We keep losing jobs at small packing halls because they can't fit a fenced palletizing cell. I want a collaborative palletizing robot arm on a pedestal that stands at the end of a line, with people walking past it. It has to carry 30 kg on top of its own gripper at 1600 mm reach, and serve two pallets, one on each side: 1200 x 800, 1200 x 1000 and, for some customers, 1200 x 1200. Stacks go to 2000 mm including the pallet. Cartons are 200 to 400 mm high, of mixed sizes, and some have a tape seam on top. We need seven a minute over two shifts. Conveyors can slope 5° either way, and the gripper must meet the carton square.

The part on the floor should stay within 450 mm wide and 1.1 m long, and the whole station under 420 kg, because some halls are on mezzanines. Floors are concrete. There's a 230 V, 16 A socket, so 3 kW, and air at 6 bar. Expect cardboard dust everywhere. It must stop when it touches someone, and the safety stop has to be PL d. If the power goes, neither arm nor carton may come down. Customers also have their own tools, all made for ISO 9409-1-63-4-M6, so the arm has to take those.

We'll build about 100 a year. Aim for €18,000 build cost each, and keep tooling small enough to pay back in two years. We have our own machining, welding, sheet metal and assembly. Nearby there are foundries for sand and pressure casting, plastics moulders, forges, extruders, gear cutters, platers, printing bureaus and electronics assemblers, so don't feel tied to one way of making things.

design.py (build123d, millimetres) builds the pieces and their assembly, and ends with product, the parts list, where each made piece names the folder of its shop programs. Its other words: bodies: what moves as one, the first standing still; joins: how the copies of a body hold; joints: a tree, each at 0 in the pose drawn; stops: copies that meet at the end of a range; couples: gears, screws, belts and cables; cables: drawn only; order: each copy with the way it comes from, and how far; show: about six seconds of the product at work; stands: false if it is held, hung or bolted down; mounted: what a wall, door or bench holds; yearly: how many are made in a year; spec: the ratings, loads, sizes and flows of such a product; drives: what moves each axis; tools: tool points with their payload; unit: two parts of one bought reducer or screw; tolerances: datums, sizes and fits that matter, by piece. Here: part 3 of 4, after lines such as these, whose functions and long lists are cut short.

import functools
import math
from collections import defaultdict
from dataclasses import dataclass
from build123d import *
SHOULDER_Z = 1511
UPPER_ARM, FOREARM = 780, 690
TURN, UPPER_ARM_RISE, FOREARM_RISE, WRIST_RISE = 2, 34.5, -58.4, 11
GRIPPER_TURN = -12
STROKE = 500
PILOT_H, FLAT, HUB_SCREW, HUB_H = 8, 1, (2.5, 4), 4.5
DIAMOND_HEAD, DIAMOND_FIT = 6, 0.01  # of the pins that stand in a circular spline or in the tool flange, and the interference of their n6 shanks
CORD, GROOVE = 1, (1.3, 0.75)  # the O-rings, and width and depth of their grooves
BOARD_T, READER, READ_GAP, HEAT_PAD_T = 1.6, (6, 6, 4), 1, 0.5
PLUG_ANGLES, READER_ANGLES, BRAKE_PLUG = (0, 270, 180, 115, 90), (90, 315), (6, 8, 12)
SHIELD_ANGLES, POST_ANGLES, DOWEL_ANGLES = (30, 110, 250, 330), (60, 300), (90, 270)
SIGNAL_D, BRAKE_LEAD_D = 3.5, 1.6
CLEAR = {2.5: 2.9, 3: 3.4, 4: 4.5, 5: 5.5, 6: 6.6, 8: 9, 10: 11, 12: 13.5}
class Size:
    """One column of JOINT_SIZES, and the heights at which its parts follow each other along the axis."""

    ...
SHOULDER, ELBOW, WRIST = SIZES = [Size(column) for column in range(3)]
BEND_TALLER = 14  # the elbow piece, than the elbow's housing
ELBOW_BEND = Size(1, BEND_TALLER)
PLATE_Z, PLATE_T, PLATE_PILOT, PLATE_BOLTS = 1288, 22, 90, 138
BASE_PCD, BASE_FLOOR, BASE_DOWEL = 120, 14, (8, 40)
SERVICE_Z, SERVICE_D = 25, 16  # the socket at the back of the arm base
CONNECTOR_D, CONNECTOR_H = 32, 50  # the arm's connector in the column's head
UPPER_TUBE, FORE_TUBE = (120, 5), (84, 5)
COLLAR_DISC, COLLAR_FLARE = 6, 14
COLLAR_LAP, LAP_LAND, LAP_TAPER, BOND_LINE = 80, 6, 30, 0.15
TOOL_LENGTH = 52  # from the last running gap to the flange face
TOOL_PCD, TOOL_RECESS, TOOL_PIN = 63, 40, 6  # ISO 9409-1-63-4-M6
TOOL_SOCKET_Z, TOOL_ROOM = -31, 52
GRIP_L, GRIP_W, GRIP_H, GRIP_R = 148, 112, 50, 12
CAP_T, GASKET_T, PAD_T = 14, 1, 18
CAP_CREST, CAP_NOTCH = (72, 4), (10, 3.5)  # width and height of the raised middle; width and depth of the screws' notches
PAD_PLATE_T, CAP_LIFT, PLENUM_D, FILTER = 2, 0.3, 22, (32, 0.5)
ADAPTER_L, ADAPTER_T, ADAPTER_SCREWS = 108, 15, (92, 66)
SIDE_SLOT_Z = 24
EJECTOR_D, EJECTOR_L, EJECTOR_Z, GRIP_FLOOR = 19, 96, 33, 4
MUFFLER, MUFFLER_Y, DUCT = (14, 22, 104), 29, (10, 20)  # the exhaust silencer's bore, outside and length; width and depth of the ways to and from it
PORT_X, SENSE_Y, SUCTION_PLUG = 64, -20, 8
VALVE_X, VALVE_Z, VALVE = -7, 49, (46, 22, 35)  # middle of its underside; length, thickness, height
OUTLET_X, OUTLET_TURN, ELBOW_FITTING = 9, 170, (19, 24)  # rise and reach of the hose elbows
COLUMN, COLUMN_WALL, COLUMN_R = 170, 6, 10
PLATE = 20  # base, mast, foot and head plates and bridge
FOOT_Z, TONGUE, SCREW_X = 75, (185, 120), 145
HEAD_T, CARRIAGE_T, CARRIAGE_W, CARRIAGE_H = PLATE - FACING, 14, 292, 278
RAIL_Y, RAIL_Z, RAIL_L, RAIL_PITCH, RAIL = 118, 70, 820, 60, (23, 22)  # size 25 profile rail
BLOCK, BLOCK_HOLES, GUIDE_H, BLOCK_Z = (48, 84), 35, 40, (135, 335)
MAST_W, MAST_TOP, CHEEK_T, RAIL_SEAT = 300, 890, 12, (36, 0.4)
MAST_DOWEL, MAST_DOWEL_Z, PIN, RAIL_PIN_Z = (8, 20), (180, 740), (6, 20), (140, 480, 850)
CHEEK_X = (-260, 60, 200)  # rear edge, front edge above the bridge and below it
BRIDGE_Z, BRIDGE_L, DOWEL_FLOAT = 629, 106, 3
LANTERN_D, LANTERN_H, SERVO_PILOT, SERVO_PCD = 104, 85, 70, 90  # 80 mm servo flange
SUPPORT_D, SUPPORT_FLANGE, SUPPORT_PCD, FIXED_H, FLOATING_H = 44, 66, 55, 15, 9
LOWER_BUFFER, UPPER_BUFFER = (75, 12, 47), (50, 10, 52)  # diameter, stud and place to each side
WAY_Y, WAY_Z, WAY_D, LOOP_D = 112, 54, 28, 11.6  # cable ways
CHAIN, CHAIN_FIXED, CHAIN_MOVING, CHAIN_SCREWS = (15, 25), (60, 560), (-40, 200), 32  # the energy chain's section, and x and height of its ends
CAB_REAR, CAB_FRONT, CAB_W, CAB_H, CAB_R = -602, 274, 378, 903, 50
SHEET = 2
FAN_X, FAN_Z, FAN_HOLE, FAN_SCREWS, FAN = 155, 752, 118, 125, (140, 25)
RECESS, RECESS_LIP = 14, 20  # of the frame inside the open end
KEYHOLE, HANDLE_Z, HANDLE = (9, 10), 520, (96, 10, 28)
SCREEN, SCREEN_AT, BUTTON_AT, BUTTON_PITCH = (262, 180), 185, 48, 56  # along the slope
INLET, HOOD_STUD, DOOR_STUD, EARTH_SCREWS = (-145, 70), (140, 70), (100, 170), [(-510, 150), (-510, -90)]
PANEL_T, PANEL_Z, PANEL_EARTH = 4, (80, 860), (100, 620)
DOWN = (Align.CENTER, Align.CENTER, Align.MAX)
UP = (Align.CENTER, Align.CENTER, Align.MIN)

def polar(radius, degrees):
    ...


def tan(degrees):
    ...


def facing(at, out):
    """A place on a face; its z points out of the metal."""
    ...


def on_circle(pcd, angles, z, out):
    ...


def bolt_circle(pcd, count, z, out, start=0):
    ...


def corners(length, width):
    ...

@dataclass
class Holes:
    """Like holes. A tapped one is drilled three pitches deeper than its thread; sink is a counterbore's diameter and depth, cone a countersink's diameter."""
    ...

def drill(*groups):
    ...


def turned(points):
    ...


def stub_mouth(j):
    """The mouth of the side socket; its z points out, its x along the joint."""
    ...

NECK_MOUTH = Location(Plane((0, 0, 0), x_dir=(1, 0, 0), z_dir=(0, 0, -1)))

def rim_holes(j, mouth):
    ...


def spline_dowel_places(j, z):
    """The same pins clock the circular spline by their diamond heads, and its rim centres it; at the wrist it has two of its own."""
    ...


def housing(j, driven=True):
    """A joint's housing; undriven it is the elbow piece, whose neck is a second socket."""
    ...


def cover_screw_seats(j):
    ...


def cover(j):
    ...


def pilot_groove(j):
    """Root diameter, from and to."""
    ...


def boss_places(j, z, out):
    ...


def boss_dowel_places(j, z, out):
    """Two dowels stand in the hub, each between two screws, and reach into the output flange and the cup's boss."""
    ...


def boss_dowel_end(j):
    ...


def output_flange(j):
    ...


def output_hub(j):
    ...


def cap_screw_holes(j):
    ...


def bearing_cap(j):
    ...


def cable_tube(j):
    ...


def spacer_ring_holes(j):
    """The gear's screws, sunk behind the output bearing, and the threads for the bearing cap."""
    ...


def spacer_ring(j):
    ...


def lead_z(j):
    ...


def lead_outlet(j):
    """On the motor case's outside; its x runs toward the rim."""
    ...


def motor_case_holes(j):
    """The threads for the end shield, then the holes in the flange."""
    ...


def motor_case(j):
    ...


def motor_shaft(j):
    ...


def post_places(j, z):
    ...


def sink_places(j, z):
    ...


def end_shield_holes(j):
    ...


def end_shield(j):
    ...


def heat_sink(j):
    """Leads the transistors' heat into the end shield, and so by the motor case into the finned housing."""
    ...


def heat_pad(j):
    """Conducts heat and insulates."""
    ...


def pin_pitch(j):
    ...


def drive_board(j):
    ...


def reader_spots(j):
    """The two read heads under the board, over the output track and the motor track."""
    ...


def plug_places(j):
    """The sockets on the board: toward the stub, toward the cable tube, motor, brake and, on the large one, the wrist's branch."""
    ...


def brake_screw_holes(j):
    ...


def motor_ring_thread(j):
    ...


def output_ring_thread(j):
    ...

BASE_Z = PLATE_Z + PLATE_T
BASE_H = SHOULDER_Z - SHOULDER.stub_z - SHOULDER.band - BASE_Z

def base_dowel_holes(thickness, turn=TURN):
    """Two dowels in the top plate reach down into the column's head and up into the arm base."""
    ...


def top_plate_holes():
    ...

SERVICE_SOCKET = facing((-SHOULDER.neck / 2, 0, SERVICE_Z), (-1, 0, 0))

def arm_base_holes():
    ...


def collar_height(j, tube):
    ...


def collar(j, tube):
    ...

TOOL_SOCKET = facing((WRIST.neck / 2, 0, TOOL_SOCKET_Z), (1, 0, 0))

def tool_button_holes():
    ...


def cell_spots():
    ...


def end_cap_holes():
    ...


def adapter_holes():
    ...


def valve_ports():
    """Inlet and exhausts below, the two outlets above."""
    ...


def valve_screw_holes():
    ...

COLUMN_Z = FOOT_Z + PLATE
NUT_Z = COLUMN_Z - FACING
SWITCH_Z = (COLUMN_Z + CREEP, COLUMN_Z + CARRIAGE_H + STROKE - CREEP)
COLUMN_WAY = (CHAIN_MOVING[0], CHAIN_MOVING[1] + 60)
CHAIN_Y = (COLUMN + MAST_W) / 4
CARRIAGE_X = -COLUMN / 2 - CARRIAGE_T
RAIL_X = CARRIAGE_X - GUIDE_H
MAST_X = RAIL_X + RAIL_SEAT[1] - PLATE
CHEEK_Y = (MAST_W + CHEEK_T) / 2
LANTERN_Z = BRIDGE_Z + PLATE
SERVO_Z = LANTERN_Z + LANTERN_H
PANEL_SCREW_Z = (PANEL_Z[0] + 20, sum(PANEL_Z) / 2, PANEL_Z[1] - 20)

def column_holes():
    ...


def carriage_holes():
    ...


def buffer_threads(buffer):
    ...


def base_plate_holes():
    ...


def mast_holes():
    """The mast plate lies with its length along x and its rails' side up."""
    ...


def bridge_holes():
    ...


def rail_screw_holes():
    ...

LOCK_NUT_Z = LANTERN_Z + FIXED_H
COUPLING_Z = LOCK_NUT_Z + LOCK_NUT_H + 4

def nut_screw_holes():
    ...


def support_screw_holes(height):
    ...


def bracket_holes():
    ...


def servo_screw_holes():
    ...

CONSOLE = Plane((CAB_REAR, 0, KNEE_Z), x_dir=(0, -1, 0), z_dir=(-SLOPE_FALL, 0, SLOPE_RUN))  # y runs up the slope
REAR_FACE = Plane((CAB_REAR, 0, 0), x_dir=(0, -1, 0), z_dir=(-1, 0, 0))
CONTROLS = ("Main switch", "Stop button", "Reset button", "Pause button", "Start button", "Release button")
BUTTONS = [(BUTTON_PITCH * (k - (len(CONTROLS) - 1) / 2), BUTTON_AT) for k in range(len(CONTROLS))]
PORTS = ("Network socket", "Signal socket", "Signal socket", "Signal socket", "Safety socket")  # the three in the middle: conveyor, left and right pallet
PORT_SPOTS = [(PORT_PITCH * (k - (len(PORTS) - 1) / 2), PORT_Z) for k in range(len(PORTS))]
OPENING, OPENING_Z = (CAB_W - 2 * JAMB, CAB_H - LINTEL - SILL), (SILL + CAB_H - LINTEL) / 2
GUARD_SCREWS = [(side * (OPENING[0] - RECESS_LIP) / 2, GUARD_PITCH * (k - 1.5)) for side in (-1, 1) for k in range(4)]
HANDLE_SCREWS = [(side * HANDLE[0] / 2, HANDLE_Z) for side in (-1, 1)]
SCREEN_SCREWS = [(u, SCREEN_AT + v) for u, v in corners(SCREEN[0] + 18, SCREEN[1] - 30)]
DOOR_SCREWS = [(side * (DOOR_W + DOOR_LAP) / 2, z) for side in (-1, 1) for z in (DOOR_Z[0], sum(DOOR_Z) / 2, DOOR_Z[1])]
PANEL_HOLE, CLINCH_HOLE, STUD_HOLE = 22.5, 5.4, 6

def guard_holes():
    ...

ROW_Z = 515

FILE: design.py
UNITS = {
    "Arm supply": ([(-55, 290)], (178, 278, 64), "switching power supply 230 V to 48 V 3000 W with its own two fans", 4000),
    "Lift drive": ([(105, 235)], (60, 170, 165), "AC servo drive 230 V 1 kW with two-channel STO, brake output and its own braking resistor of 40 ohms 100 W", 1700),
    "Controller": ([(0, 765)], (220, 130, 70), "robot controller 24 V 40 W with CAN FD, Ethernet, digital inputs and outputs", 2200),
    "Breaker": ([(-130, ROW_Z)], (36, 85, 70), "circuit breaker 2-pole C16 230 V", 230),
    "Arm breaker": ([(-99, ROW_Z)], (18, 85, 70), "DC circuit breaker 1-pole B40 60 V", 120),
    "Brake chopper": ([(105, 394)], (56, 80, 40), "shunt regulator 52 V with its own resistor, for braking energy", 350),
    "Contactor": ([(-63, ROW_Z), (-14, ROW_Z)], (45, 80, 88), "DC contactor 63 A 60 V, coil 24 V, with mirror contact", 450),
    "Precharge relay": ([(55, 385)], (22.5, 80, 70), "timer relay 24 V with an instant contact 10 A 60 V DC and one delayed by 0.5 s", 120),
    "Precharge resistor": ([(55, 275)], (28, 70, 26), "aluminium-housed wirewound resistor 10 ohms, for pulses of 50 J at 60 V, with thermal cut-out", 90),
    "Logic supply": ([(33, ROW_Z)], (40, 110, 110), "power supply 230 V to 24 V 120 W", 600),
    "Safety relay": ([(80, ROW_Z)], (45, 100, 110), "safety relay 24 V PL d, two two-channel inputs, monitored reset, feedback loop, instant and delayed outputs", 330),
    "Terminal block": ([(127, ROW_Z)], (40, 50, 42), "terminal block 6 mm2 with earth bar and a 2 A fuse terminal", 150),
}
UNIT_TAB, UNIT_TAB_T = 14, 3
PANEL_W = MAST_W + 2 * CHEEK_T
PANEL_SLOT_Z, MAINS_D = 650, 11


def unit_screw_spots(size):
    width, height, _ = size
    return corners(width - 30, height + UNIT_TAB) if width > 100 else [(0, s * (height + UNIT_TAB) / 2) for s in (-1, 1)]


def mounting_panel_holes():
    spots = [(at[0] + u, at[1] + v) for places, size, *_ in UNITS.values() for at in places for u, v in unit_screw_spots(size)]
    return [Holes([Pos(u, v, PANEL_T) for u, v in spots], 4, PANEL_T, tapped=True, through=True), Holes([Pos(*PANEL_EARTH, PANEL_T)], 6, PANEL_T, tapped=True, through=True)]


def make_mounting_panel():
    with BuildPart() as panel:
        with BuildSketch():
            with Locations((0, sum(PANEL_Z) / 2)):
                RectangleRounded(PANEL_W + 8, PANEL_Z[1] - PANEL_Z[0], 5)
            with Locations(*[(side * CHEEK_Y, z) for side in (-1, 1) for z in PANEL_SCREW_Z]):
                Circle(CLEAR[6] / 2, mode=Mode.SUBTRACT)
            with Locations((0, PANEL_SLOT_Z)):  # cable way
                SlotOverall(100, 24, mode=Mode.SUBTRACT)
        extrude(amount=PANEL_T)
        drill(*mounting_panel_holes())
    return panel.part


def make_unit(size):
    width, height, depth = size
    with BuildPart() as unit:
        with BuildSketch():
            Rectangle(width, height + 2 * UNIT_TAB)
            with Locations(*unit_screw_spots(size)):
                Circle(CLEAR[4] / 2, mode=Mode.SUBTRACT)
        extrude(amount=UNIT_TAB_T)
        Box(width, height, depth - 14, align=UP)
        Box(width, height - 32, depth, align=UP)
        if height > 100:
            with Locations((0, 0, depth)), GridLocations(1, (height - 60) / 7, 1, 8):
                Box(width - 16, 3, 2, align=DOWN, mode=Mode.SUBTRACT)
    return unit.part


def make_screen():
    with BuildPart() as screen:
        with BuildSketch():
            RectangleRounded(SCREEN[0] + 34, SCREEN[1] + 24, 8)
            with Locations(*[(u, v - SCREEN_AT) for u, v in SCREEN_SCREWS]):
                Circle(CLEAR[4] / 2, mode=Mode.SUBTRACT)
        extrude(amount=5)
        with Locations((0, 0, 5)):
            Box(SCREEN[0] - 16, SCREEN[1] - 20, 1, align=DOWN, mode=Mode.SUBTRACT)
        Box(SCREEN[0] - 3, SCREEN[1] - 3, 36, align=DOWN)
    return screen.part


def make_panel_device(head, height, behind):
    """A button or switch for a 22 mm hole; head is the diameter of its knob."""
    return turned([(0, -behind), (10, -behind), (10, -14), (11, -14), (11, 0), (14.5, 0), (14.5, 6, 1), (9, 6), (9, height - 8), (head / 2, height - 8), (head / 2, height, 3), (0, height)])


PORT_DEPTH = 28


def make_port():
    """A feed-through socket for a 22 mm hole."""
    return turned([(0, -PORT_DEPTH), (10, -PORT_DEPTH), (10, -14), (11, -14), (11, 0), (14.5, 0), (14.5, 4, 1), (8, 4), (8, 12, 0.5), (6, 12), (6, 3), (0, 3)])


def handle_threads():
    return Holes([facing((u, 0, 0), (0, 0, -1)) for u, _ in HANDLE_SCREWS], 4, 8, tapped=True, through=True)


def make_door_handle():
    span, bar, high = HANDLE
    with BuildPart() as handle:
        with BuildLine() as bow:
            FilletPolyline((-span / 2, 0, 0), (-span / 2, 0, high), (span / 2, 0, high), (span / 2, 0, 0), radius=bar)
        with BuildSketch(), Locations((-span / 2, 0)):
            Circle(bar / 2)
        sweep(path=bow.line)
        drill(handle_threads())
    return handle.part


def make_gland():
    return turned([(MAINS_D / 2, -12), (11, -12), (11, 0), (14.5, 0), (14.5, 6), (12.5, 6), (12.5, 26, 3), (MAINS_D / 2, 26)])


def make_clinch_nut():
    return turned([(2, -0.9), (2.7, -0.9), (2.7, 0), (3.95, 0), (3.95, 2), (2, 2)])


LUG_T, LUG_REACH, LUG_H, WASHER_T = 1, 14, 16, 0.7


def make_earth_stud():
    """Self-clinching; its head lies flush in the sheet's outer face, at z = 0."""
    return turned([(0, 0), (STUD_HOLE / 2, 0), (STUD_HOLE / 2, 12, 0.6), (0, 12)])


def make_earth_lug():
    """Ring terminal with an upright barrel."""
    with BuildPart() as lug:
        with BuildSketch():
            SlotCenterPoint((LUG_REACH / 2, 0), (0, 0), 11)
            Circle(3.2, mode=Mode.SUBTRACT)
        extrude(amount=LUG_T)
        with Locations((LUG_REACH, 0, 0)):
            Cylinder(3.5, LUG_H, align=UP)
    return lug.part


def make_earth_washer():
    with BuildPart() as washer:
        with BuildSketch():
            Circle(5.5)
            Circle(3.2, mode=Mode.SUBTRACT)
            with PolarLocations(5.5, 8):
                Rectangle(2.4, 1.6, mode=Mode.SUBTRACT)
        extrude(amount=WASHER_T)
    return washer.part


def fan_threads():
    return Holes([facing((u, v, 0), (0, 0, -1)) for u, v in corners(FAN_SCREWS, FAN_SCREWS)], 4, 12, tapped=True, through=True)


def make_fan():
    """Filter fan: frame, mat, hub and blades in one."""
    side, depth = FAN
    with BuildPart() as fan:
        with BuildSketch():
            RectangleRounded(side, side, 6)
        extrude(amount=depth)
        with Locations((0, 0, 4)):
            Cylinder(side / 2 - 4, depth, align=UP, mode=Mode.SUBTRACT)
        Cylinder(22, depth - 2, align=UP)
        with Locations((0, 0, 14)), PolarLocations(42, 7):
            Box(44, 26, 1.5, rotation=(28, 0, 0))
        with GridLocations(1, 8, 1, 11):
            Box(84, 3, 4, align=UP, mode=Mode.SUBTRACT)
        drill(fan_threads())
    return fan.part


# ================================================================ the made pieces of the joint family, by name
def make_shoulder_housing():
    return housing(SHOULDER)


def make_shoulder_cover():
    return cover(SHOULDER)


def make_shoulder_output_flange():
    return output_flange(SHOULDER)


def make_shoulder_output_hub():
    return output_hub(SHOULDER)


def make_shoulder_bearing_cap():
    return bearing_cap(SHOULDER)


def make_shoulder_motor_case():
    return motor_case(SHOULDER)


def make_shoulder_motor_shaft():
    return motor_shaft(SHOULDER)


def make_shoulder_end_shield():
    return end_shield(SHOULDER)


def make_shoulder_cable_tube():
    return cable_tube(SHOULDER)


def make_shoulder_spacer_ring():
    return spacer_ring(SHOULDER)


def make_elbow_housing():
    return housing(ELBOW)


def make_elbow_cover():
    return cover(ELBOW)


def make_elbow_output_flange():
    return output_flange(ELBOW)


def make_elbow_output_hub():
    return output_hub(ELBOW)


def make_elbow_bearing_cap():
    return bearing_cap(ELBOW)


def make_elbow_motor_case():
    return motor_case(ELBOW)


def make_elbow_motor_shaft():
    return motor_shaft(ELBOW)


def make_elbow_end_shield():
    return end_shield(ELBOW)


def make_elbow_cable_tube():
    return cable_tube(ELBOW)


def make_elbow_spacer_ring():
    return spacer_ring(ELBOW)

def make_wrist_housing():
    return housing(WRIST)


def make_wrist_cover():
    return cover(WRIST)


def make_wrist_output_flange():
    return output_flange(WRIST)


def make_wrist_output_hub():
    return output_hub(WRIST)


def make_wrist_bearing_cap():
    return bearing_cap(WRIST)


def make_wrist_motor_case():
    return motor_case(WRIST)


def make_wrist_motor_shaft():
    return motor_shaft(WRIST)


def make_wrist_end_shield():
    return end_shield(WRIST)


def make_wrist_cable_tube():
    return cable_tube(WRIST)


def make_wrist_spacer_ring():
    return spacer_ring(WRIST)


def make_large_heat_sink():
    return heat_sink(SHOULDER)


def make_small_heat_sink():
    return heat_sink(WRIST)


def make_large_heat_pad():
    return heat_pad(SHOULDER)


def make_small_heat_pad():
    return heat_pad(WRIST)


def make_large_drive_board():
    return drive_board(SHOULDER)


def make_small_drive_board():
    return drive_board(WRIST)


def make_elbow_piece():
    return housing(ELBOW_BEND, driven=False)


def make_shoulder_collar():
    return collar(SHOULDER, UPPER_TUBE)


def make_elbow_collar():
    return collar(ELBOW, UPPER_TUBE)


def make_forearm_collar():
    return collar(ELBOW, FORE_TUBE)


def make_wrist_collar():
    return collar(WRIST, FORE_TUBE)


# ================================================================ where the joints lie
def heading(rise):
    """A direction in the arm's plane, so many degrees above level."""
    return Vector(*polar(math.cos(math.radians(rise)), TURN), math.sin(math.radians(rise)))


def joint_frame(j, centre, rear, stub):
    """The frame of a housing, from the point where its stub's axis meets its own."""
    return Location(Plane(centre - rear * j.stub_z, x_dir=stub, z_dir=rear))


def z_of(place):
    return Plane(place).z_dir


VERTICAL, ACROSS = Vector(0, 0, 1), Vector(*polar(1, TURN + 90), 0)
ALONG_UPPER, ALONG_FORE, ALONG_WRIST, TOOL_UP = heading(UPPER_ARM_RISE), heading(FOREARM_RISE), heading(WRIST_RISE), heading(WRIST_RISE + 90)
OFFSET = {j: j.stub + j.band + j.stub_z for j in SIZES}
CENTRE_1 = VERTICAL * SHOULDER_Z
CENTRE_2 = CENTRE_1 - ACROSS * OFFSET[SHOULDER]
CENTRE_3 = CENTRE_2 + ALONG_UPPER * UPPER_ARM
CENTRE_ELBOW = CENTRE_3 + ACROSS * OFFSET[ELBOW]
CENTRE_4 = CENTRE_ELBOW + ALONG_FORE * FOREARM
CENTRE_5 = CENTRE_4 - ACROSS * OFFSET[WRIST]
CENTRE_6 = CENTRE_5 + ALONG_WRIST * OFFSET[WRIST]
HOUSING_1 = joint_frame(SHOULDER, CENTRE_1, VERTICAL, -ACROSS)
HOUSING_2 = joint_frame(SHOULDER, CENTRE_2, -ACROSS, ALONG_UPPER)
HOUSING_3 = joint_frame(ELBOW, CENTRE_3, -ACROSS, -ALONG_UPPER)
ELBOW_PIECE = joint_frame(ELBOW, CENTRE_ELBOW, -ALONG_FORE, -ACROSS)
HOUSING_4 = joint_frame(WRIST, CENTRE_4, ACROSS, -ALONG_FORE)
HOUSING_5 = joint_frame(WRIST, CENTRE_5, -ALONG_WRIST, ACROSS)
HOUSING_6 = joint_frame(WRIST, CENTRE_6, TOOL_UP, -ALONG_WRIST)
ARM_BASE = Pos(0, 0, BASE_Z) * Rot(0, 0, TURN)
TOOL = HOUSING_6 * Rot(0, 0, 180 + GRIPPER_TURN)
ADAPTER = TOOL * Pos(0, 0, -TOOL_LENGTH - ADAPTER_T)
GRIPPER = ADAPTER * Pos(0, 0, -GRIP_H)
VALVE_AT = GRIPPER * Pos(VALVE_X, -(GRIP_W + VALVE[1]) / 2, VALVE_Z)
INLET_ELBOW = VALVE_AT * Rot(0, 180, 0) * Rot(0, 0, -90)
OUTLET_ELBOW = VALVE_AT * Pos(OUTLET_X, 0, VALVE[2]) * Rot(0, 0, OUTLET_TURN)
PANEL = Location(Plane((CHEEK_X[0], 0, 0), x_dir=(0, -1, 0), z_dir=(-1, 0, 0)))
GUARD_FRAME = Location(Plane.YZ.offset(CAB_FRONT - SHEET - RECESS)) * Pos(0, OPENING_Z)
FAN_AT = Location(Plane((FAN_X, SHEET - CAB_W / 2, FAN_Z), x_dir=(1, 0, 0), z_dir=(0, 1, 0)))


@dataclass
class Joint:
    name: str
    size: Size
    frame: Location
    mouth: Location  # of the socket that takes its output flange
    housed: str  # the link that carries the housing
    driven: str  # the link on the output flange
    inboard: bool  # its output faces the base
    reducer: str
    ratio: int
    rated: int
    peak: int
    speed: int

    @property
    def output(self):
        return self.mouth * Pos(0, 0, self.size.band)


# Torque at the joint = motor torque x ratio x 0.75, and no more than the reducer bears.
# The motors' rated 7.4, 4.2 and 0.75 N m ask 16 kPa of their air gaps, which they give for long in their shut housings.
# They are wound for 0.17, 0.185 and 0.13 N m/A, and reach 3300, 3030 and 4320 rpm on 48 V; J2, J3 and the wrist need 3200, 3000 and 4200.
# The brakes hold 1120 N m at J2, 840 at J3 and 120 at the wrist, besides the reducers' friction; stronger ones would harm the reducers in a stop.
# The boss screws carry 1320, 1100 and 130 N m by friction, and two dowels back them. J1's output bearing takes a standing tilt of 790 N m, a third of its static rating.
AXES = [
    Joint("J1", SHOULDER, HOUSING_1, ARM_BASE * Pos(0, 0, BASE_H), "turret", "column", True, "Base", 100, 500, 980, 180),
    Joint("J2", SHOULDER, HOUSING_2, HOUSING_1 * stub_mouth(SHOULDER), "upper arm", "turret", True, "Shoulder", 160, 815, 1150, 120),
    Joint("J3", ELBOW, HOUSING_3, ELBOW_PIECE * stub_mouth(ELBOW), "upper arm", "forearm", False, "Elbow", 120, 380, 800, 150),
    Joint("J4", WRIST, HOUSING_4, HOUSING_5 * stub_mouth(WRIST), "forearm", "wrist 1", False, "Wrist", 120, 64, 113, 210),
    Joint("J5", WRIST, HOUSING_5, HOUSING_6 * stub_mouth(WRIST), "wrist 1", "wrist 2", False, "Wrist", 120, 64, 113, 210),
    Joint("J6", WRIST, HOUSING_6, TOOL * Pos(0, 0, -WRIST.band), "wrist 2", "tool", False, "Wrist", 120, 64, 113, 210),
]
J1, J2, J3, J4, J5, J6 = AXES

# ================================================================ placing the copies, in the order of assembly
PLACES, BODIES, JOINS, FITTED, SCREWS, DOWELS, DIAMOND_PINS = defaultdict(list), defaultdict(list), [], {}, {}, {}, {}


def fit(name, place, body, *joins):
    """Places one copy and gives its name."""
    PLACES[name].append(place)
    copy = f"{name}-{len(PLACES[name])}"
    BODIES[body].append(copy)
    JOINS.extend([copy, other, how] for other, how in joins)
    return copy


def put(copies, way=None, travel=None):
    step = {"put": [copies] if isinstance(copies, str) else list(copies)}
    return step if way is None else {**step, "from": [round(v, 6) for v in way], "travel": travel}


def aside(name, steps, way, travel):
    """A group that is built on the bench and then put in."""
    return [{"group": name, "steps": steps}, put("@" + name, way, travel)]


def screw_in(size, frame, seats, body, travel=0, kind="Screw"):
    """One screw at each seat; those that go in the same way make one step. All in arm and lift get threadlocker, but for the covers' screws: it would crack the ABS."""
    name, ways = f"{kind} M{size[0]:g}x{size[1]}", defaultdict(list)
    SCREWS[name] = size
    for seat in seats:
        ways[tuple(round(v, 6) for v in z_of(frame * seat))].append(fit(name, frame * seat, body))
    return [put(copies, way, max(travel, size[1] + size[0] + 2)) for way, copies in ways.items()]


def dowels(size, places, body, pressed_into, travel=0, kind="Dowel"):
    """Each stands on its place, and is driven in from above it."""
    name = f"{kind} {size[0]}x{size[1]}"
    (DOWELS if kind == "Dowel" else DIAMOND_PINS)[name] = size
    return [put([fit(name, place, body, (pressed_into, "press")) for place in places], z_of(places[0]), max(travel, size[1] + 2))]


def diamond_pins(size, frame, places, *rest):
    """A setting gauge turns their lands square to the radius as they are pressed in."""
    return dowels(size, [frame * Location(Plane(p.position, x_dir=(p.position.X, p.position.Y, 0), z_dir=z_of(p))) for p in places], *rest, kind="Diamond pin")


def bearing(name, place, outer, inner):
    """Outer and inner are each ring's body and its joins."""
    return [fit(name + " bearing outer ring", place, *outer), fit(name + " bearing inner ring", place, *inner)]


def o_ring(bore, place, body, way, travel):
    return put(fit(f"O-ring {bore}x{CORD}", place, body), way, travel)


def build_joint(axis):
    """Motor into its case and into the housing; then reducer, output bearing, output flange and the electronics.
    The grease is shut in by the output bearing's seals, four O-rings and two shaft seals. It comes apart again by its screws, once the cable tube's end is warmed."""
    j, frame, fixed, out, spin = axis.size, axis.frame, axis.housed, axis.driven, axis.name + " rotor"
    own, shared, gear = j.name + " ", "Small " if j is WRIST else "Large ", axis.reducer + " "
    rear, at = z_of(frame), lambda z: frame * Pos(0, 0, z)
    clear = j.top_z

    case = fit(own + "motor case", frame, fixed)
    shaft = fit(own + "motor shaft", frame, spin)
    shield = fit(own + "end shield", frame, fixed)
    # the front bearing locates the shaft, and both its rings get retaining compound
    on_shaft = (spin, (shaft, "press"))
    front, back = bearing(j.bearings[0], at(j.front_z), (fixed, (case, "press")), on_shaft), bearing(j.bearings[1], at(j.rear_z), (fixed,), on_shaft)
    spring = fit(shared + "wave spring", at(j.rear_z + j.rear[2]), fixed)
    stator = fit(own + "stator", frame, fixed, (case, "glue"))
    rotor = fit(own + "rotor", frame, spin, (shaft, "glue"))
    steps = [put(case), put(front, rear, clear), put(stator, rear, clear)]
    steps += aside(axis.name + " shaft", [put(shaft), put(rotor, -rear, clear), put(fit(shared + "tube seal", at(j.tip_z), *on_shaft), -rear, 20)], rear, clear)
    steps += [put(back, rear, clear), put(spring, rear, clear), put(shield, rear, clear), *screw_in(j.shield_screw, frame, end_shield_holes(j)[0].seats(), fixed, clear)]
    steps += [put(fit(shared + "shaft seal", at(j.seal_z), fixed, (case, "press")), -rear, 40)]
    # the shaft's bare rear end backs the press, so that no bearing takes its force
    wave = fit(gear + "wave generator", frame, *on_shaft)
    steady = bearing(j.bearings[2], at(j.shaft_end - j.inner[2]), on_shaft, (out,))
    steps += [put(wave, -rear, clear), put(fit(shared + "circlip", at(j.nose_z), spin, (shaft, "snap")), -rear, 20), put(steady, rear, 20)]

    brake = [fit(shared + "brake", at(j.brake_z), fixed), fit(shared + "brake disc", at(j.brake_z), spin)]
    steps += [put(brake, rear, clear), *screw_in(j.brake_screw, at(j.brake_z), brake_screw_holes(j).seats(), fixed, clear)]
    steps += [put(fit(shared + "motor encoder ring", at(j.shaft_end), spin), rear, clear), *screw_in(HUB_SCREW, at(j.shaft_end), motor_ring_thread(j).places, spin, kind="Set screw")]

    dowel_end = j.seat_z + (j.dowel[1] - (0 if j.case_screw else j.case_flange)) / 2
    in_case = on_circle(j.case_pcd, DOWEL_ANGLES, dowel_end, -1)
    steps += dowels(j.dowel, [frame * p for p in in_case], fixed, case) if j.case_screw else diamond_pins(j.dowel, frame, in_case, fixed, case)
    shell, outlet = fit(own + "housing", frame, fixed), frame * Location(lead_outlet(j))
    steps += [put(shell, rear, clear)]
    if j.case_screw:
        steps += screw_in(j.case_screw, frame, motor_case_holes(j)[1].seats(), fixed, clear)
        steps += diamond_pins(j.dowel, frame, spline_dowel_places(j, j.gear_h + j.dowel[1] / 2), fixed, case, clear)
    steps += [put(fit(shared + "lead grommet", outlet, fixed, (case, "press"))) | {"path": [list(z_of(outlet) * 10), list(rear * clear)]}]

    spline, flex, sunk = fit(gear + "circular spline", frame, fixed), fit(gear + "flexspline", axis.output, out), GROOVE[1] / 2
    steps += [o_ring(j.o_rings[1], at(j.gear_h + sunk), fixed, -rear, clear), put([spline, flex], -rear, clear)]
    spacer = [put(fit(own + "spacer ring", frame, fixed)), o_ring(j.o_rings[1], at(j.wave_z - sunk), fixed, rear, 10), o_ring(j.o_rings[0], at(j.race_end + sunk), fixed, -rear, 10)]
    steps += aside(axis.name + " spacer", spacer, -rear, clear) + screw_in(j.gear_screw, frame, spacer_ring_holes(j)[0].seats(), fixed, clear)

    hub = fit(own + "output hub", axis.output, out)
    races = [fit(own + "output bearing outer ring", frame, fixed), fit(own + "output bearing inner ring", axis.output, out, (hub, "press"))]
    pins = dowels(j.boss_dowel, [axis.output * p for p in boss_dowel_places(j, boss_dowel_end(j), -1)], out, hub)
    steps += aside(axis.name + " hub", [put(hub), *pins, put(races, -rear, 40)], -rear, clear)
    steps += [put(fit(own + "bearing cap", frame, fixed), -rear, clear), *screw_in(j.cap_screw, frame, cap_screw_holes(j).seats(), fixed)]

    flange = fit(own + "output flange", axis.output, out)
    # the tube passes its seal under a fitting sleeve; medium-strength retaining compound holds its bearing's inner ring and the encoder ring
    tube = fit(own + "cable tube", frame, out, (flange, "glue"), (steady[1], "glue"))
    seal = fit(own + "gap seal", axis.output, out)
    edge = fit(shared + "edge bush", axis.output * Pos(0, 0, -j.web), out, (flange, "press"))
    on_pilot = o_ring(j.o_rings[2], axis.output * Pos(0, 0, sum(pilot_groove(j)[1:]) / 2), out, rear, 20)
    steps += aside(axis.name + " output", [put(flange), put(seal, rear, 20), on_pilot, put(tube, rear, 30), put(edge, -rear, 40)], -rear, clear)
    steps += screw_in(j.boss_screw, axis.output, boss_places(j, -j.web, -1), out, 90)
    steps += [put(fit(shared + "output encoder ring", at(j.track_z), out, (tube, "glue")), rear, 80)]
    steps += screw_in(HUB_SCREW, at(j.track_z), output_ring_thread(j).places, out, kind="Set screw")

    steps += [put([fit(shared + "board post", frame * p, fixed) for p in post_places(j, j.brake_z)], rear, clear)]
    steps += [put(fit(shared + "heat sink", at(j.brake_z), fixed), rear, 80), put(fit(shared + "heat pad", at(j.board_z - HEAT_PAD_T), fixed), rear, 60)]
    board = fit(shared + "drive board", at(j.board_z), fixed)
    heads = [fit("Encoder read head", at(j.board_z) * Pos(x, y), fixed, (board, "solder")) for x, y in reader_spots(j)]
    names = (shared + "link socket", shared + "link socket", shared + "motor socket", "Brake socket", "Small link socket")
    sockets = [fit(name, at(j.board_z) * place, fixed, (board, "solder")) for name, place in zip(names, plug_places(j))]
    steps += aside(axis.name + " board", [put(board), put(heads, -rear, 10), put(sockets, rear, 10)], rear, 60)
    steps += screw_in((j.post[0], 8), frame, post_places(j, j.board_z + BOARD_T), fixed, 40) + screw_in(j.sink_screw, frame, sink_places(j, j.board_z + BOARD_T), fixed, 60)
    FITTED[axis.name] = dict(stator=stator, rotor=rotor, wave=wave, flex=flex, housing=shell)
    return steps


def rim_screws(j, mouth, body):
    return screw_in(j.rim_screw, mouth, rim_holes(j, Pos()).seats(), body, kind="Countersunk screw")


def build_tube(name, tube, ends, body):
    """A tube with a collar bonded into each end by toughened epoxy; ends are the collars' names, sizes and sockets. It cures cold, in a jig that pins both rings of holes in line."""
    first = ends[0]
    pipe = fit(name, first[2] * Pos(0, 0, collar_height(first[1], tube)), body)
    return [put(pipe), *[put(fit(collar_name, mouth, body, (pipe, "glue")), -z_of(mouth), COLLAR_LAP + 10) for collar_name, _, mouth in ends]]


def build_gripper():
    up, along = z_of(GRIPPER), Plane(GRIPPER).x_dir
    body = fit("Gripper body", GRIPPER, "tool")
    steps = [put(body), put(fit("Ejector", GRIPPER * Pos(0, 0, EJECTOR_Z) * Rot(0, 90, 0), "tool", (body, "press")), -along, GRIP_L), put(fit("Suction plug", GRIPPER * Pos(0, 0, GRIP_H), "tool"), up, 20)]
    steps += [put(fit("Exhaust silencer", GRIPPER * Pos(0, MUFFLER_Y, SIDE_SLOT_Z) * Rot(0, 90, 0), "tool", (body, "press")), along, GRIP_L)]
    for end in (-1, 1):
        face = GRIPPER * Location(Plane((end * GRIP_L / 2, 0, 0), x_dir=(0, end, 0), z_dir=(end, 0, 0)))
        steps += [put(fit("Cap gasket", face, "tool"), along * end, 10), put(fit("End cap", face * Pos(0, 0, GASKET_T), "tool"), along * end, 20)]
        steps += screw_in((5, 20), face * Pos(0, 0, GASKET_T - CAP_NOTCH[1]), end_cap_holes()[0].seats(), "tool", kind="Bright screw")
    roof = GRIPPER * Pos(0, 0, -PAD_PLATE_T)
    plate = fit("Pad plate", roof, "tool", (body, "glue"))
    steps += [put(plate, -up, 30), put([fit("Filter disc", roof * Pos(spot), "tool", (plate, "glue")) for spot in cell_spots()], -up, 30)]
    steps += [put(fit("Foam pad", roof * Pos(0, 0, -PAD_T), "tool", (plate, "glue")), -up, 30)]
    steps += [put([fit(name, GRIPPER * Pos(x, y, GRIP_H), "tool") for name, x, y in (("Air fitting", -PORT_X, 0), ("Sense fitting", PORT_X, SENSE_Y))], up, 20)]

    flange, adapter = fit("Tool flange", TOOL, "tool"), fit("Gripper adapter", ADAPTER, "tool")
    # the pin is a light drive fit in its H7 hole, and the flange covers its collar; the pilot centres the adapter, and the pin's diamond head only clocks it
    pin = fit("Tool pin", ADAPTER * Pos(TOOL_PCD / 2, 0, ADAPTER_T - DIAMOND_HEAD), "tool", (adapter, "press"))
    socket = TOOL * TOOL_SOCKET * Pos(0, 0, -1.5)
    mount = [put(adapter), put(pin, up, 20), put(flange, up, 20), *screw_in((6, 20), ADAPTER, adapter_holes()[2].seats(), "tool"), put(fit("Tool socket", socket, "tool"), z_of(socket), 20)]
    mount += [put(fit("Tool button", TOOL * place, "tool"), z_of(TOOL * place), 20) for place in tool_button_holes().places]
    steps += aside("tool mount", mount, up, 40) + screw_in((5, 16), ADAPTER, adapter_holes()[0].seats(), "tool", 30)
    return steps


def build_valve():
    up, middle = z_of(VALVE_AT), VALVE_AT * Pos(0, 0, VALVE[2] / 2)
    valve, coil = fit("Valve", VALVE_AT, "tool"), fit("Valve coil", middle * Pos(VALVE[0] / 2, 0, 0), "tool")
    spare = VALVE_AT * valve_ports()[0].places[2]
    steps = [put([valve, coil, fit("Valve end", middle * Pos(-VALVE[0] / 2, 0, 0), "tool")]), put(fit("Port plug", spare, "tool"), up, 20),
             put([fit("Valve silencer", VALVE_AT * p, "tool") for p in valve_ports()[1].places], -up, 20),
             put(fit("Hose elbow", INLET_ELBOW, "tool"), -up, 30), put(fit("Hose elbow", OUTLET_ELBOW, "tool"), up, 30),
             # the vacuum switch sits on adhesive tape
             put(fit("Vacuum switch", middle * Pos(VALVE[0] / 2 + 24, -4, 42), "tool", (coil, "glue")), -Plane(VALVE_AT).y_dir, 30)]
    return aside("valve", steps, -Plane(VALVE_AT).y_dir, 40) + screw_in((4, 30), VALVE_AT, valve_screw_holes().seats(), "tool", kind="Button screw")


def build_arm():
    head, socket = Pos(0, 0, PLATE_Z), ARM_BASE * SERVICE_SOCKET
    base, plate = fit("Arm base", ARM_BASE, "column"), fit("Top plate", head, "column")
    steps = [put(fit("Base connector", head, "column"), VERTICAL, 30), put(plate, VERTICAL, CONNECTOR_H + 10)]
    steps += dowels(BASE_DOWEL, [head * p * Pos(0, 0, -(PLATE_T + BASE_DOWEL[1]) / 2) for p in base_dowel_holes(PLATE_T).places], "column", plate)
    steps += screw_in((12, 40), head, top_plate_holes()[0].seats(), "column", kind="Bright screw")
    steps += [put(base, VERTICAL, 40), *screw_in((10, 30), ARM_BASE, arm_base_holes()[0].seats(), "column", BASE_H + 20), put(fit("Service socket", socket, "column"), z_of(socket), 20)]
    for axis in (J1, J2):
        steps += aside(axis.name, build_joint(axis), z_of(axis.frame), 40) + rim_screws(SHOULDER, axis.mouth, axis.driven)

    shoulder, elbow = HOUSING_2 * stub_mouth(SHOULDER), HOUSING_3 * stub_mouth(ELBOW)
    steps += aside("upper arm tube", build_tube("Upper arm tube", UPPER_TUBE, [("Shoulder collar", SHOULDER, shoulder), ("Elbow collar", ELBOW, elbow)], "upper arm"), ALONG_UPPER, 40)
    steps += rim_screws(SHOULDER, shoulder, "upper arm") + aside("J3", build_joint(J3), ALONG_UPPER, 40) + rim_screws(ELBOW, elbow, "upper arm")

    neck, wrist = ELBOW_PIECE * NECK_MOUTH, HOUSING_4 * stub_mouth(WRIST)
    steps += [put(fit("Elbow piece", ELBOW_PIECE, "forearm"), ACROSS, 40), *rim_screws(ELBOW, J3.mouth, "forearm")]
    steps += aside("forearm tube", build_tube("Forearm tube", FORE_TUBE, [("Forearm collar", ELBOW, neck), ("Wrist collar", WRIST, wrist)], "forearm"), ALONG_FORE, 40)
    steps += rim_screws(ELBOW, neck, "forearm")
    for axis, mouth in ((J4, wrist), (J5, J4.mouth), (J6, J5.mouth)):
        steps += aside(axis.name, build_joint(axis), -z_of(mouth), 30) + rim_screws(WRIST, mouth, axis.housed)
    steps += aside("gripper", build_gripper(), -TOOL_UP, 30) + rim_screws(WRIST, J6.mouth, "tool") + build_valve()

    for j, frame, body in [*[(axis.size, axis.frame, axis.housed) for axis in AXES], (ELBOW, ELBOW_PIECE * Pos(0, 0, BEND_TALLER), "forearm")]:
        steps += [put(fit(j.name + " cover", frame, body), z_of(frame), 60), *screw_in(j.cover_screw, frame, cover_screw_seats(j), body, 90)]
    return steps


def chain_bracket(place, body):
    return [put(fit("Chain bracket", place, body), z_of(place), 30), *screw_in((5, 12), place, bracket_holes().seats(), body, kind="Button screw")]


def build_lift():
    forward, on_screw = Vector(1, 0, 0), lambda z: Pos(SCREW_X, 0, z)
    upright = lambda x, y, z: Location(Plane((x, y, z), x_dir=(0, 0, 1), z_dir=(1, 0, 0)))
    base = fit("Base plate", Pos(), "frame")
    at_mast = upright(MAST_X, 0, PLATE)
    _, _, ways, bolts, mast_dowels, rail_pins = mast_holes()
    cheeks = [fit("Cheek", Pos(0, side * CHEEK_Y + CHEEK_T / 2, 0) * Rot(90, 0, 0), "frame", (base, "weld")) for side in (-1, 1)]
    mast = fit("Mast", at_mast, "frame")
    tower = [put(mast), *dowels(PIN, [at_mast * p * Pos(0, 0, 4 - PIN[1]) for p in rail_pins.places], "frame", mast)]
    for places in (mast_dowels.places[:2], mast_dowels.places[2:]):
        tower += dowels(MAST_DOWEL, [at_mast * p * Pos(0, 0, CHEEK_T - MAST_DOWEL[1]) for p in places], "frame", mast)
    tower += [put(cheeks[0], (0, -1, 0), 40), put(cheeks[1], (0, 1, 0), 40), *screw_in((10, 25), at_mast, [p * Pos(0, 0, CHEEK_T) for p in bolts.places], "frame")]
    steps = [put(base), *aside("tower", tower, VERTICAL, 40)]
    steps += [put([fit("Mast grommet", at_mast * p, "frame", (mast, "press")) for p in ways.places], forward, 20)]

    for side in (-1, 1):
        rail = upright(RAIL_X, side * RAIL_Y, RAIL_Z)
        steps += [put(fit("Guide rail", rail, "frame"), forward, 400), *screw_in((6, 30), rail, rail_screw_holes().seats(), "frame", 60)]
        steps += [put(fit("Guide block", upright(RAIL_X, side * RAIL_Y, z), "column"), VERTICAL, RAIL_L + 60) for z in BLOCK_Z]
    steps += chain_bracket(Pos(CHAIN_FIXED[0], MAST_W / 2, CHAIN_FIXED[1]) * Rot(90, 0, 0), "frame")
    steps += [put([fit("Limit switch", Pos(MAST_X, 0, z) * Rot(0, -90, 0), "frame") for z in SWITCH_Z], -forward, 80)]
    steps += [put([fit("Lower buffer", place, "frame") for place in buffer_threads(LOWER_BUFFER).places], VERTICAL, 40)]
    lower = [fit("Floating support", on_screw(PLATE), "frame")]

    column = fit("Column", Pos(0, 0, COLUMN_Z), "column")
    carriage = Location(Plane((CARRIAGE_X, 0, COLUMN_Z), x_dir=(0, 1, 0), z_dir=(1, 0, 0)))
    weldment = [put(column), put(fit("Column foot", Pos(0, 0, FOOT_Z), "column", (column, "weld")), -VERTICAL, 30),
                put(fit("Column head", Pos(0, 0, PLATE_Z - HEAD_T), "column", (column, "weld")), VERTICAL, 30), put(fit("Carriage", carriage, "column", (column, "weld")), -forward, 30)]
    way = Pos(0, 0, COLUMN_Z) * column_holes()[1].places[0]
    weldment.append(put(fit("Column grommet", way, "column", (column, "press")), z_of(way), 20))
    weldment += chain_bracket(Pos(CHAIN_MOVING[0], COLUMN / 2, CHAIN_MOVING[1]) * Rot(-90, 0, 0), "column")
    screw = fit("Ball screw", on_screw(0), "lift screw")
    lower.append(fit("Floating support race", on_screw(PLATE), "lift screw", (screw, "press")))
    steps += [put(lower, VERTICAL, 40), *screw_in((5, 12), on_screw(PLATE), support_screw_holes(FLOATING_H).seats(), "frame")]
    steps += aside("column", weldment, forward, 400) + screw_in((6, 20), carriage, carriage_holes()[0].seats(), "column")
    steps += [put([screw, fit("Ball nut", on_screw(NUT_Z), "column")], VERTICAL, 100), *screw_in((6, 30), on_screw(NUT_Z), nut_screw_holes().seats(), "column")]

    for side, cheek in zip((-1, 1), cheeks):
        steps += dowels(PIN, [Pos(SCREW_X, side * CHEEK_Y, BRIDGE_Z - PIN[1] / 2)], "frame", cheek)
    support = [fit("Fixed support", on_screw(LANTERN_Z), "frame"), fit("Fixed support race", on_screw(LANTERN_Z), "lift screw")]
    head = [put(fit("Bridge", on_screw(BRIDGE_Z), "frame")), put(support, VERTICAL, 40), *screw_in((5, 20), on_screw(LANTERN_Z), support_screw_holes(FIXED_H).seats(), "frame"),
            put(fit("Lantern", on_screw(LANTERN_Z), "frame"), VERTICAL, 40), *screw_in((6, 30), on_screw(BRIDGE_Z), bolt_circle(SERVO_PCD, 4, 0, -1, 45), "frame"),
            put([fit("Upper buffer", on_screw(BRIDGE_Z - PLATE) * place * Rot(180, 0, 0), "frame") for place in buffer_threads(UPPER_BUFFER).places], -VERTICAL, 30)]
    steps += aside("bridge", head, VERTICAL, 120) + screw_in((6, 30), on_screw(BRIDGE_Z), bridge_holes()[0].seats(), "frame")
    coupling = fit("Coupling", on_screw(COUPLING_Z), "lift screw", (screw, "clamp"))
    servo = [fit("Lift servo", on_screw(SERVO_Z) * Rot(0, 0, -90), "frame"), fit("Lift servo rotor", on_screw(SERVO_Z), "lift screw", (coupling, "clamp"))]
    steps += [put(fit("Lock nut", on_screw(LOCK_NUT_Z), "lift screw"), VERTICAL, 100), put(coupling, VERTICAL, 100), put(servo, VERTICAL, 60)]
    return steps + screw_in((6, 20), on_screw(SERVO_Z), servo_screw_holes().seats(), "frame")


def panel_device(name, place):
    return [put(fit(name, place, "frame"), z_of(place), 70), put(fit("Panel nut", place * Pos(0, 0, -SHEET - 5), "frame"), -z_of(place), 60)]


def earth_terminal(place):
    return [put(fit("Earth washer", place, "frame"), z_of(place), 20), put(fit("Earth lug", place * Pos(0, 0, WASHER_T), "frame"), z_of(place), 20)]


def earth_stud(place, sheet):
    """A stud pressed through the sheet, with washer, lug and nut on the inside."""
    inside = place * Pos(0, 0, SHEET)
    return [put(fit("Earth stud", place, "frame", (sheet, "press")), -z_of(place), 20), *earth_terminal(inside), put(fit("Earth nut", inside * Pos(0, 0, WASHER_T + LUG_T), "frame"), z_of(place), 20)]


HOOD_EARTH = Location(REAR_FACE) * Pos(*HOOD_STUD) * Rot(180, 0, 0)
DOOR_EARTH = Location(REAR_FACE) * Pos(*DOOR_STUD, SHEET) * Rot(180, 0, 0)
EARTH_POINTS = [*[Pos(x, y, PLATE) for x, y in EARTH_SCREWS], PANEL * Pos(*PANEL_EARTH, PANEL_T)]


def build_cabinet():
    """The door and the screen's opening give access to all the electrics, and the guard's opening to the lift; the servo comes out with the hood unscrewed and set 40 mm higher on blocks."""
    back, console, rear = z_of(PANEL), Location(CONSOLE), Location(REAR_FACE)
    electrics = [put(fit("Mounting panel", PANEL, "frame"))]
    for name, (places, size, *_) in UNITS.items():
        for place in (PANEL * Pos(*at, PANEL_T) for at in places):
            electrics += [put(fit(name, place, "frame"), back, 30), *screw_in((4, 8), place, [Pos(u, v, UNIT_TAB_T) for u, v in unit_screw_spots(size)], "frame")]
    steps = aside("electrics", electrics, back, 60) + screw_in((6, 12), PANEL, [Pos(side * CHEEK_Y, z, PANEL_T) for side in (-1, 1) for z in PANEL_SCREW_Z], "frame")

    for place in EARTH_POINTS:
        steps += earth_terminal(place) + screw_in((6, 12), place, [Pos(0, 0, WASHER_T + LUG_T)], "frame")

    shell = fit("Cabinet shell", Pos(), "frame")
    panel, end = fit("Rear panel", Pos(), "frame", (shell, "weld")), fit("End frame", Location(Plane.YZ.offset(CAB_FRONT - SHEET)), "frame", (shell, "weld"))
    tray = fit("Guard frame", GUARD_FRAME, "frame", (end, "weld"))
    hood = [put(shell), put(panel, back, 200), put(end, -back, 30), put(tray, back, 30)]
    for sheet, face, spots in ((panel, console, SCREEN_SCREWS), (panel, rear, DOOR_SCREWS), (tray, GUARD_FRAME * Pos(0, 0, SHEET), GUARD_SCREWS)):
        hood += [put([fit("Clinch nut", face * Pos(u, v, -SHEET) * Rot(180, 0, 0), "frame", (sheet, "press")) for u, v in spots], -z_of(face), 10)]
    hood += [put(fit("Touch screen", console * Pos(0, SCREEN_AT), "frame"), z_of(console), 50), *screw_in((4, 10), console, [Pos(u, v, 5) for u, v in SCREEN_SCREWS], "frame", kind="Button screw")]
    for face, names, spots in ((console, CONTROLS, BUTTONS), (rear, ("Mains gland", *PORTS), (INLET, *PORT_SPOTS))):
        for name, spot in zip(names, spots):
            hood += panel_device(name, face * Pos(*spot))
    hood += earth_stud(HOOD_EARTH, panel)
    hood += [put(fit("Fan", FAN_AT, "frame"), z_of(FAN_AT), 40), *screw_in((4, 12), FAN_AT, [p * Pos(0, 0, SHEET) for p in fan_threads().places], "frame")]
    steps += aside("hood", hood, VERTICAL, PLATE_Z + 20) + screw_in((5, 12), Pos(), [p * Pos(0, 0, SHEET) for p in base_plate_holes()[0].places], "frame", kind="Button screw")

    guard = GUARD_FRAME * Pos(0, 0, SHEET)
    steps += [put(fit("Lift guard", guard, "frame"), -back, 40), *screw_in((4, 10), guard, guard_holes().seats(), "frame", kind="Button screw")]
    door, handle = fit("Door", rear, "frame"), rear * Pos(0, HANDLE_Z, SHEET)
    leaf = [put(door), put(fit("Door handle", handle, "frame"), back, 20), *screw_in((4, 8), handle, [p * Pos(0, 0, SHEET) for p in handle_threads().places], "frame"), *earth_stud(DOOR_EARTH, door)]
    return steps + aside("door", leaf, back, 40) + screw_in((4, 8), rear, [Pos(u, v, SHEET) for u, v in DOOR_SCREWS], "frame", kind="Button screw")


ORDER = build_lift() + build_cabinet() + build_arm()


def copies(name, piece):
    return [place * piece for place in PLACES[name]]


# ================================================================ cables and hoses
# In the arm run two single 48 V cores and a signal cable, all of torsion grade; they are threaded with their crimped contacts bare, which then latch into the plugs.
X, Y, Z = Vector(1, 0, 0), Vector(0, 1, 0), Vector(0, 0, 1)
PLUS, SIGNAL, MINUS = 1, 0, -1
CORE_FINISH = {PLUS: "red rubber", SIGNAL: "#6a3fa0 rubber", MINUS: "black rubber"}
SAG = 12  # degrees by which the cables fall toward the stub, with the cover


def course(body, frame, points, radius):
    """Stops along straight runs through the points, with a bend of that radius at each corner."""
    points = [Vector(p) for p in points]
    ways = [(b - a).normalized() for a, b in zip(points, points[1:])]
    stops = [(points[0], ways[0])]
    for corner, before, after in zip(points[1:], ways, ways[1:]):
        back = radius * tan(before.get_angle(after) / 2)
        stops += [(corner - before * back, before), (corner + after * back, after)]
    stops.append((points[-1], ways[-1]))
    stops = [stop for k, stop in enumerate(stops) if k == 0 or (stop[0] - stops[k - 1][0]).length > 0.5]
    return [[body, (frame * Pos(at)).position, z_of(frame * facing(at, way))] for at, way in stops]


def backward(stops):
    return [[body, at, -way] for body, at, way in reversed(stops)]


def cable(d, finish, *stretches):
    return {"d": d, "finish": finish, "through": [stop for stretch in stretches for stop in stretch]}


def plug_top(j, plug):
    return j.board_z + BOARD_T + plug[2]

def lane(j, core):
    """Diameter and bend radius of one of the three, and its place in their bundle."""
    d, step = j.power_d if core else SIGNAL_D, 0.225 * (j.power_d + SIGNAL_D)
    return d, 3 * d + 0.2, core * (j.power_d / 2 + 0.1), -step if core else step


def through_tube(axis, core, branch=False):
    """From the output flange up the cable tube, and over into the board's socket, or into that of the wrist's branch."""
    j, size, k = axis.size, WRIST if branch else axis.size, 4 if branch else 1
    _, bend, u, v = lane(size, core)
    top, reach, pin = plug_top(j, size.plug), j.plug_r[k], core * pin_pitch(size)
    return (course(axis.driven, axis.output, [(v, -u, -j.web), (v, -u, 0)], bend)
            + course(axis.housed, axis.frame * Rot(0, 0, PLUG_ANGLES[k]), [(-v, u, j.track_z), (-v, u, top + bend), (reach, pin, top + bend), (reach, pin, top)], bend))


def through_stub(axis, core):
    """From the board's socket over its edge, down beside the motor and out through the stub, over the shelf where that is high."""
    j = axis.size
    _, bend, u, v = lane(j, core)
    top, pin, start, x, z = plug_top(j, j.plug), core * pin_pitch(j), j.plug_r[0], j.channel + v, j.stub_z + v
    crest = top + bend * tan(45 + SAG / 2)
    out = [(x, u, z), (x + bend, u, z)] if j.shelf_z + 12 < j.stub_z else [(x, u, j.shelf_z + 12 + v), (j.stub, u, z), (j.stub + 4, u, z)]
    return course(axis.housed, axis.frame, [(start, pin, top), (start, pin, crest), (x, u, crest - (x - start) * tan(SAG)), *out], bend)


def joint_leads(axis):
    """The motor's three leads and the brake's two, side by side up past the board's edge to their sockets."""
    j = axis.size
    motor = (2, j.lead_d, (-1, 0, 1), pin_pitch(j), "orange rubber", j.stator_d / 2 - 2, lead_z(j), plug_top(j, j.plug))
    brake = (3, BRAKE_LEAD_D, (-0.5, 0.5), 2.5, "grey rubber", j.brake_d / 2, j.brake_z + 7, plug_top(j, BRAKE_PLUG))
    for (k, d, lanes, pitch, finish, r, z, top), riser in zip((motor, brake), j.riser):
        bend = 3 * d + 0.1
        for share in lanes:
            y, pin = d * share, pitch * share
            way = [(r, y, z), (riser, y, z), (riser, pin, top + bend), (j.plug_r[k], pin, top + bend), (j.plug_r[k], pin, top)]
            yield cable(d, finish, course(axis.housed, axis.frame * Rot(0, 0, PLUG_ANGLES[k]), way, bend))


def terminal(name, end, across=0, copy=0):
    """A terminal on the upper (1) or lower (-1) step of a unit."""
    places, (_, height, depth), *_ = UNITS[name]
    return (PANEL * Pos(places[copy][0] + across, places[copy][1] + end * (height / 2 - 8), PANEL_T + depth - 14)).position


def off_panel(point, height):
    return Vector(CHEEK_X[0] - height, point.Y, point.Z)


def wire(d, finish, *points):
    return cable(d, finish, course("frame", Pos(), points, 3 * d + 1))


def into(point, height):
    return [off_panel(point, height), point]


def jumper(d, finish, a, b, height):
    return wire(d, finish, a, off_panel(a, height), off_panel(b, height), b)


def behind(face, spot, depth):
    """A terminal on the back of a device in the hood, and a point straight behind it."""
    return [(Location(face) * Pos(*spot, -d)).position for d in (depth, depth + 35)]


def to_floor(start, height, y, z):
    """From a terminal down the panel and under it, to a way through the mast."""
    return [start, off_panel(start, height), (CHEEK_X[0] - height, y, z), (MAST_X + PLATE + 40, y, z)]


def through_chain(x, y):
    """The two ends of the hanging energy chain, so far off its middle: on the frame it goes down, on the column up."""
    (x0, z0), (x1, z1) = CHAIN_FIXED, CHAIN_MOVING
    return [(x0 + x, CHAIN_Y + y, z0 + 12), (x0 + x, CHAIN_Y + y, z1 + STROKE / 2)], [(x1 - x, CHAIN_Y + y, z1 - 12), (x1 - x, CHAIN_Y + y, z1 + 12)]


def energy_chain():
    fixed, moving = through_chain(0, 0)
    return cable(CHAIN[0], "black plastic", course("frame", Pos(), fixed, 0), course("column", Pos(), moving, 0))


def arm_cables(core):
    """From the cabinet through the energy chain and up the column to the base connector, and from there from board to board."""
    finish, (d, bend, u, v), thin = CORE_FINISH[core], lane(SHOULDER, core), lane(WRIST, core)[0]
    start, height = (terminal("Brake chopper", -1, 8 * core), 215 + 5 * core) if core else (terminal("Terminal block", -1, 15), 240)
    (fixed, moving), y, (x, z) = through_chain(v, u), WAY_Y + u, COLUMN_WAY
    end = Vector(fixed[0])
    rise = [(end.X + 80, y, WAY_Z - v), (end.X + 80, end.Y, end.Z + 25), end + Z * 25, fixed[1]]
    cabinet = course("frame", Pos(), [*to_floor(start, height, y, WAY_Z - v)[:-1], *rise], bend)
    column = course("column", Pos(), [moving[0], (x - v, CHAIN_Y + u, z + u), (x - v, 0, z + u), (x - v, u, z + 100), (v, u, z + 300), (v, u, PLATE_Z - PLATE)], bend)
    yield cable(d, finish, cabinet, column)
    yield cable(d, finish, course("column", ARM_BASE, [(v, -u, CONNECTOR_H - PLATE_T), (v, -u, BASE_H - 10)], bend), through_tube(J1, core))
    yield cable(d, finish, through_stub(J1, core), through_tube(J2, core))
    yield cable(d, finish, through_stub(J2, core), backward(through_stub(J3, core)))
    _, _, u, v = lane(WRIST, core)
    elbow = course("forearm", ELBOW_PIECE, [(ELBOW.stub - 30, u, ELBOW.stub_z + v), (-v, u, ELBOW.stub_z + v), (-v, u, -COLLAR_DISC)], 40)
    yield cable(thin, finish, backward(through_tube(J3, core, True)), elbow, backward(through_stub(J4, core)))
    yield cable(thin, finish, backward(through_tube(J4, core)), backward(through_stub(J5, core)))
    yield cable(thin, finish, backward(through_tube(J5, core)), backward(through_stub(J6, core)))


def service_cable():
    ends = [(-CONNECTOR_D / 2, 0, SERVICE_Z), (SERVICE_SOCKET * Pos(0, 0, -14)).position]
    return cable(SIGNAL_D, CORE_FINISH[SIGNAL], course("column", ARM_BASE, ends, 0))


def tool_cables():
    socket = lambda depth: (TOOL_SOCKET * Pos(0, 0, -depth)).position
    yield cable(SIGNAL_D, CORE_FINISH[SIGNAL], backward(through_tube(J6, SIGNAL)), course("tool", TOOL, [(0, 0, -10), (0, 0, TOOL_SOCKET_Z), socket(10.5)], 13))
    for place in tool_button_holes().places:
        for apart in (Z * -2, Z * 2):
            way = [(place * Pos(0, 0, -depth)).position + apart for depth in (16, 34)]
            yield cable(BRAKE_LEAD_D, "grey rubber", course("tool", TOOL, [*way, socket(24) + Y * 2 + apart, socket(10.5) + Y * 2 + apart], 5))
    in_tool = lambda place, *at: (TOOL.inverse() * place * Pos(*at)).position
    plug = in_tool(VALVE_AT, VALVE[0] / 2 + 38, VALVE[1] / 2 - 0.5, VALVE[2] + 14)
    switch = in_tool(VALVE_AT, VALVE[0] / 2 + 6, 2, VALVE[2] / 2 + 42)
    yield cable(3, "black rubber", course("tool", TOOL, [socket(-1.5), socket(-14), (plug.X + 14, plug.Y + 30, plug.Z), (plug.X, plug.Y + 12, plug.Z), plug], 10))
    inlet = in_tool(GRIPPER, -PORT_X, 0, GRIP_H + 6)
    yield cable(8, "clear", course("tool", TOOL, [*[in_tool(OUTLET_ELBOW, x, 0, ELBOW_FITTING[0]) for x in (10, 42)], inlet + Z * 26, inlet], 24.5))
    sense = in_tool(GRIPPER, PORT_X, SENSE_Y, GRIP_H + 4)
    yield cable(4, "black rubber", course("tool", TOOL, [sense, (sense.X, sense.Y, switch.Z), switch + Y * 14, switch], 12.5))
    yield cable(2, "black rubber", course("tool", TOOL, [switch - X * 8, switch - X * 8 + Y * 9, plug + Vector(-9, 12, 6), plug + Vector(-9, 0, 6)], 6.5))


def mains_cables():
    mains, earth = "black rubber", "#9acd32 rubber"
    # the mains cord ends just inside its gland, where its cores part
    core, switch = behind(REAR_FACE, INLET, 14), behind(CONSOLE, BUTTONS[0], 45)
    yield wire(MAINS_D, mains, behind(REAR_FACE, INLET, -26)[0], core[0])
    yield wire(8, mains, core[0], core[1] + X * 15, (core[1].X + 15, switch[1].Y, 200), (core[1].X + 15, switch[1].Y, switch[1].Z - 80), switch[1] + (switch[1] - switch[0]), switch[0])
    feed = behind(CONSOLE, (BUTTONS[0][0] - 10, BUTTON_AT), 30)[0]
    yield wire(8, mains, feed, feed + Y * 26, *into(terminal("Breaker", -1), 160))
    yield jumper(4, mains, terminal("Breaker", 1, 0), terminal("Logic supply", 1, -10), 135)
    yield jumper(8, mains, terminal("Breaker", 1, -10), terminal("Arm supply", 1, -50), 125)
    yield jumper(6, mains, terminal("Breaker", 1, 10), terminal("Lift drive", 1, -18), 195)
    barrel = lambda place, above=0: (place * Pos(LUG_REACH, 0, WASHER_T + LUG_H + above)).position
    inlet, base, panel = EARTH_POINTS
    yield wire(4, earth, *core, (core[1].X, barrel(inlet).Y, core[1].Z + 40), barrel(inlet, 75), barrel(inlet))
    for place, across, lead in ((base, -15, 300), (HOOD_EARTH * Pos(0, 0, SHEET), -10, 60), (DOOR_EARTH * Pos(0, 0, SHEET), -5, 50)):
        yield wire(4, earth, barrel(place), barrel(place, lead), *into(terminal("Terminal block", -1, across), 200))
    yield jumper(4, earth, barrel(panel), terminal("Terminal block", 1, -15), 60)
    for name, end, across, bar, height in (("Lift drive", 1, 24, (-1, 0), 175), ("Arm supply", 1, 75, (-1, 5), 130), ("Logic supply", 1, 12, (1, -10), 130), ("Controller", -1, 104, (1, -5), 85)):
        yield jumper(4, earth, terminal("Terminal block", *bar), terminal(name, end, across), height)


def power_cables():
    """The plus core runs through the breaker and both contactors, the minus core straight to the chopper. The precharge relay and its resistor bridge the second contactor."""
    d, contactor = SHOULDER.power_d, lambda copy, end: terminal("Contactor", end, -10, copy)
    for a, b, height in ((terminal("Arm supply", 1, -20), terminal("Arm breaker", -1), 95), (terminal("Arm breaker", 1), contactor(0, 1), 110),
                         (contactor(0, -1), contactor(1, -1), 110), (contactor(1, 1), terminal("Brake chopper", 1, -8), 145)):
        yield jumper(d, CORE_FINISH[PLUS], a, b, height)
    for a, b, height in ((terminal("Contactor", -1, 0, 1), terminal("Precharge relay", 1, -7), 104), (terminal("Precharge relay", -1, -7), terminal("Precharge resistor", 1), 86),
                         (terminal("Precharge resistor", -1), terminal("Brake chopper", 1, -20), 104)):
        yield jumper(WRIST.power_d, CORE_FINISH[PLUS], a, b, height)
    yield jumper(d, CORE_FINISH[MINUS], terminal("Arm supply", 1, 40), terminal("Brake chopper", 1, 8), 95)
    yield jumper(d, CORE_FINISH[PLUS], terminal("Arm supply", 1, 20), terminal("Terminal block", -1, 10), 140)
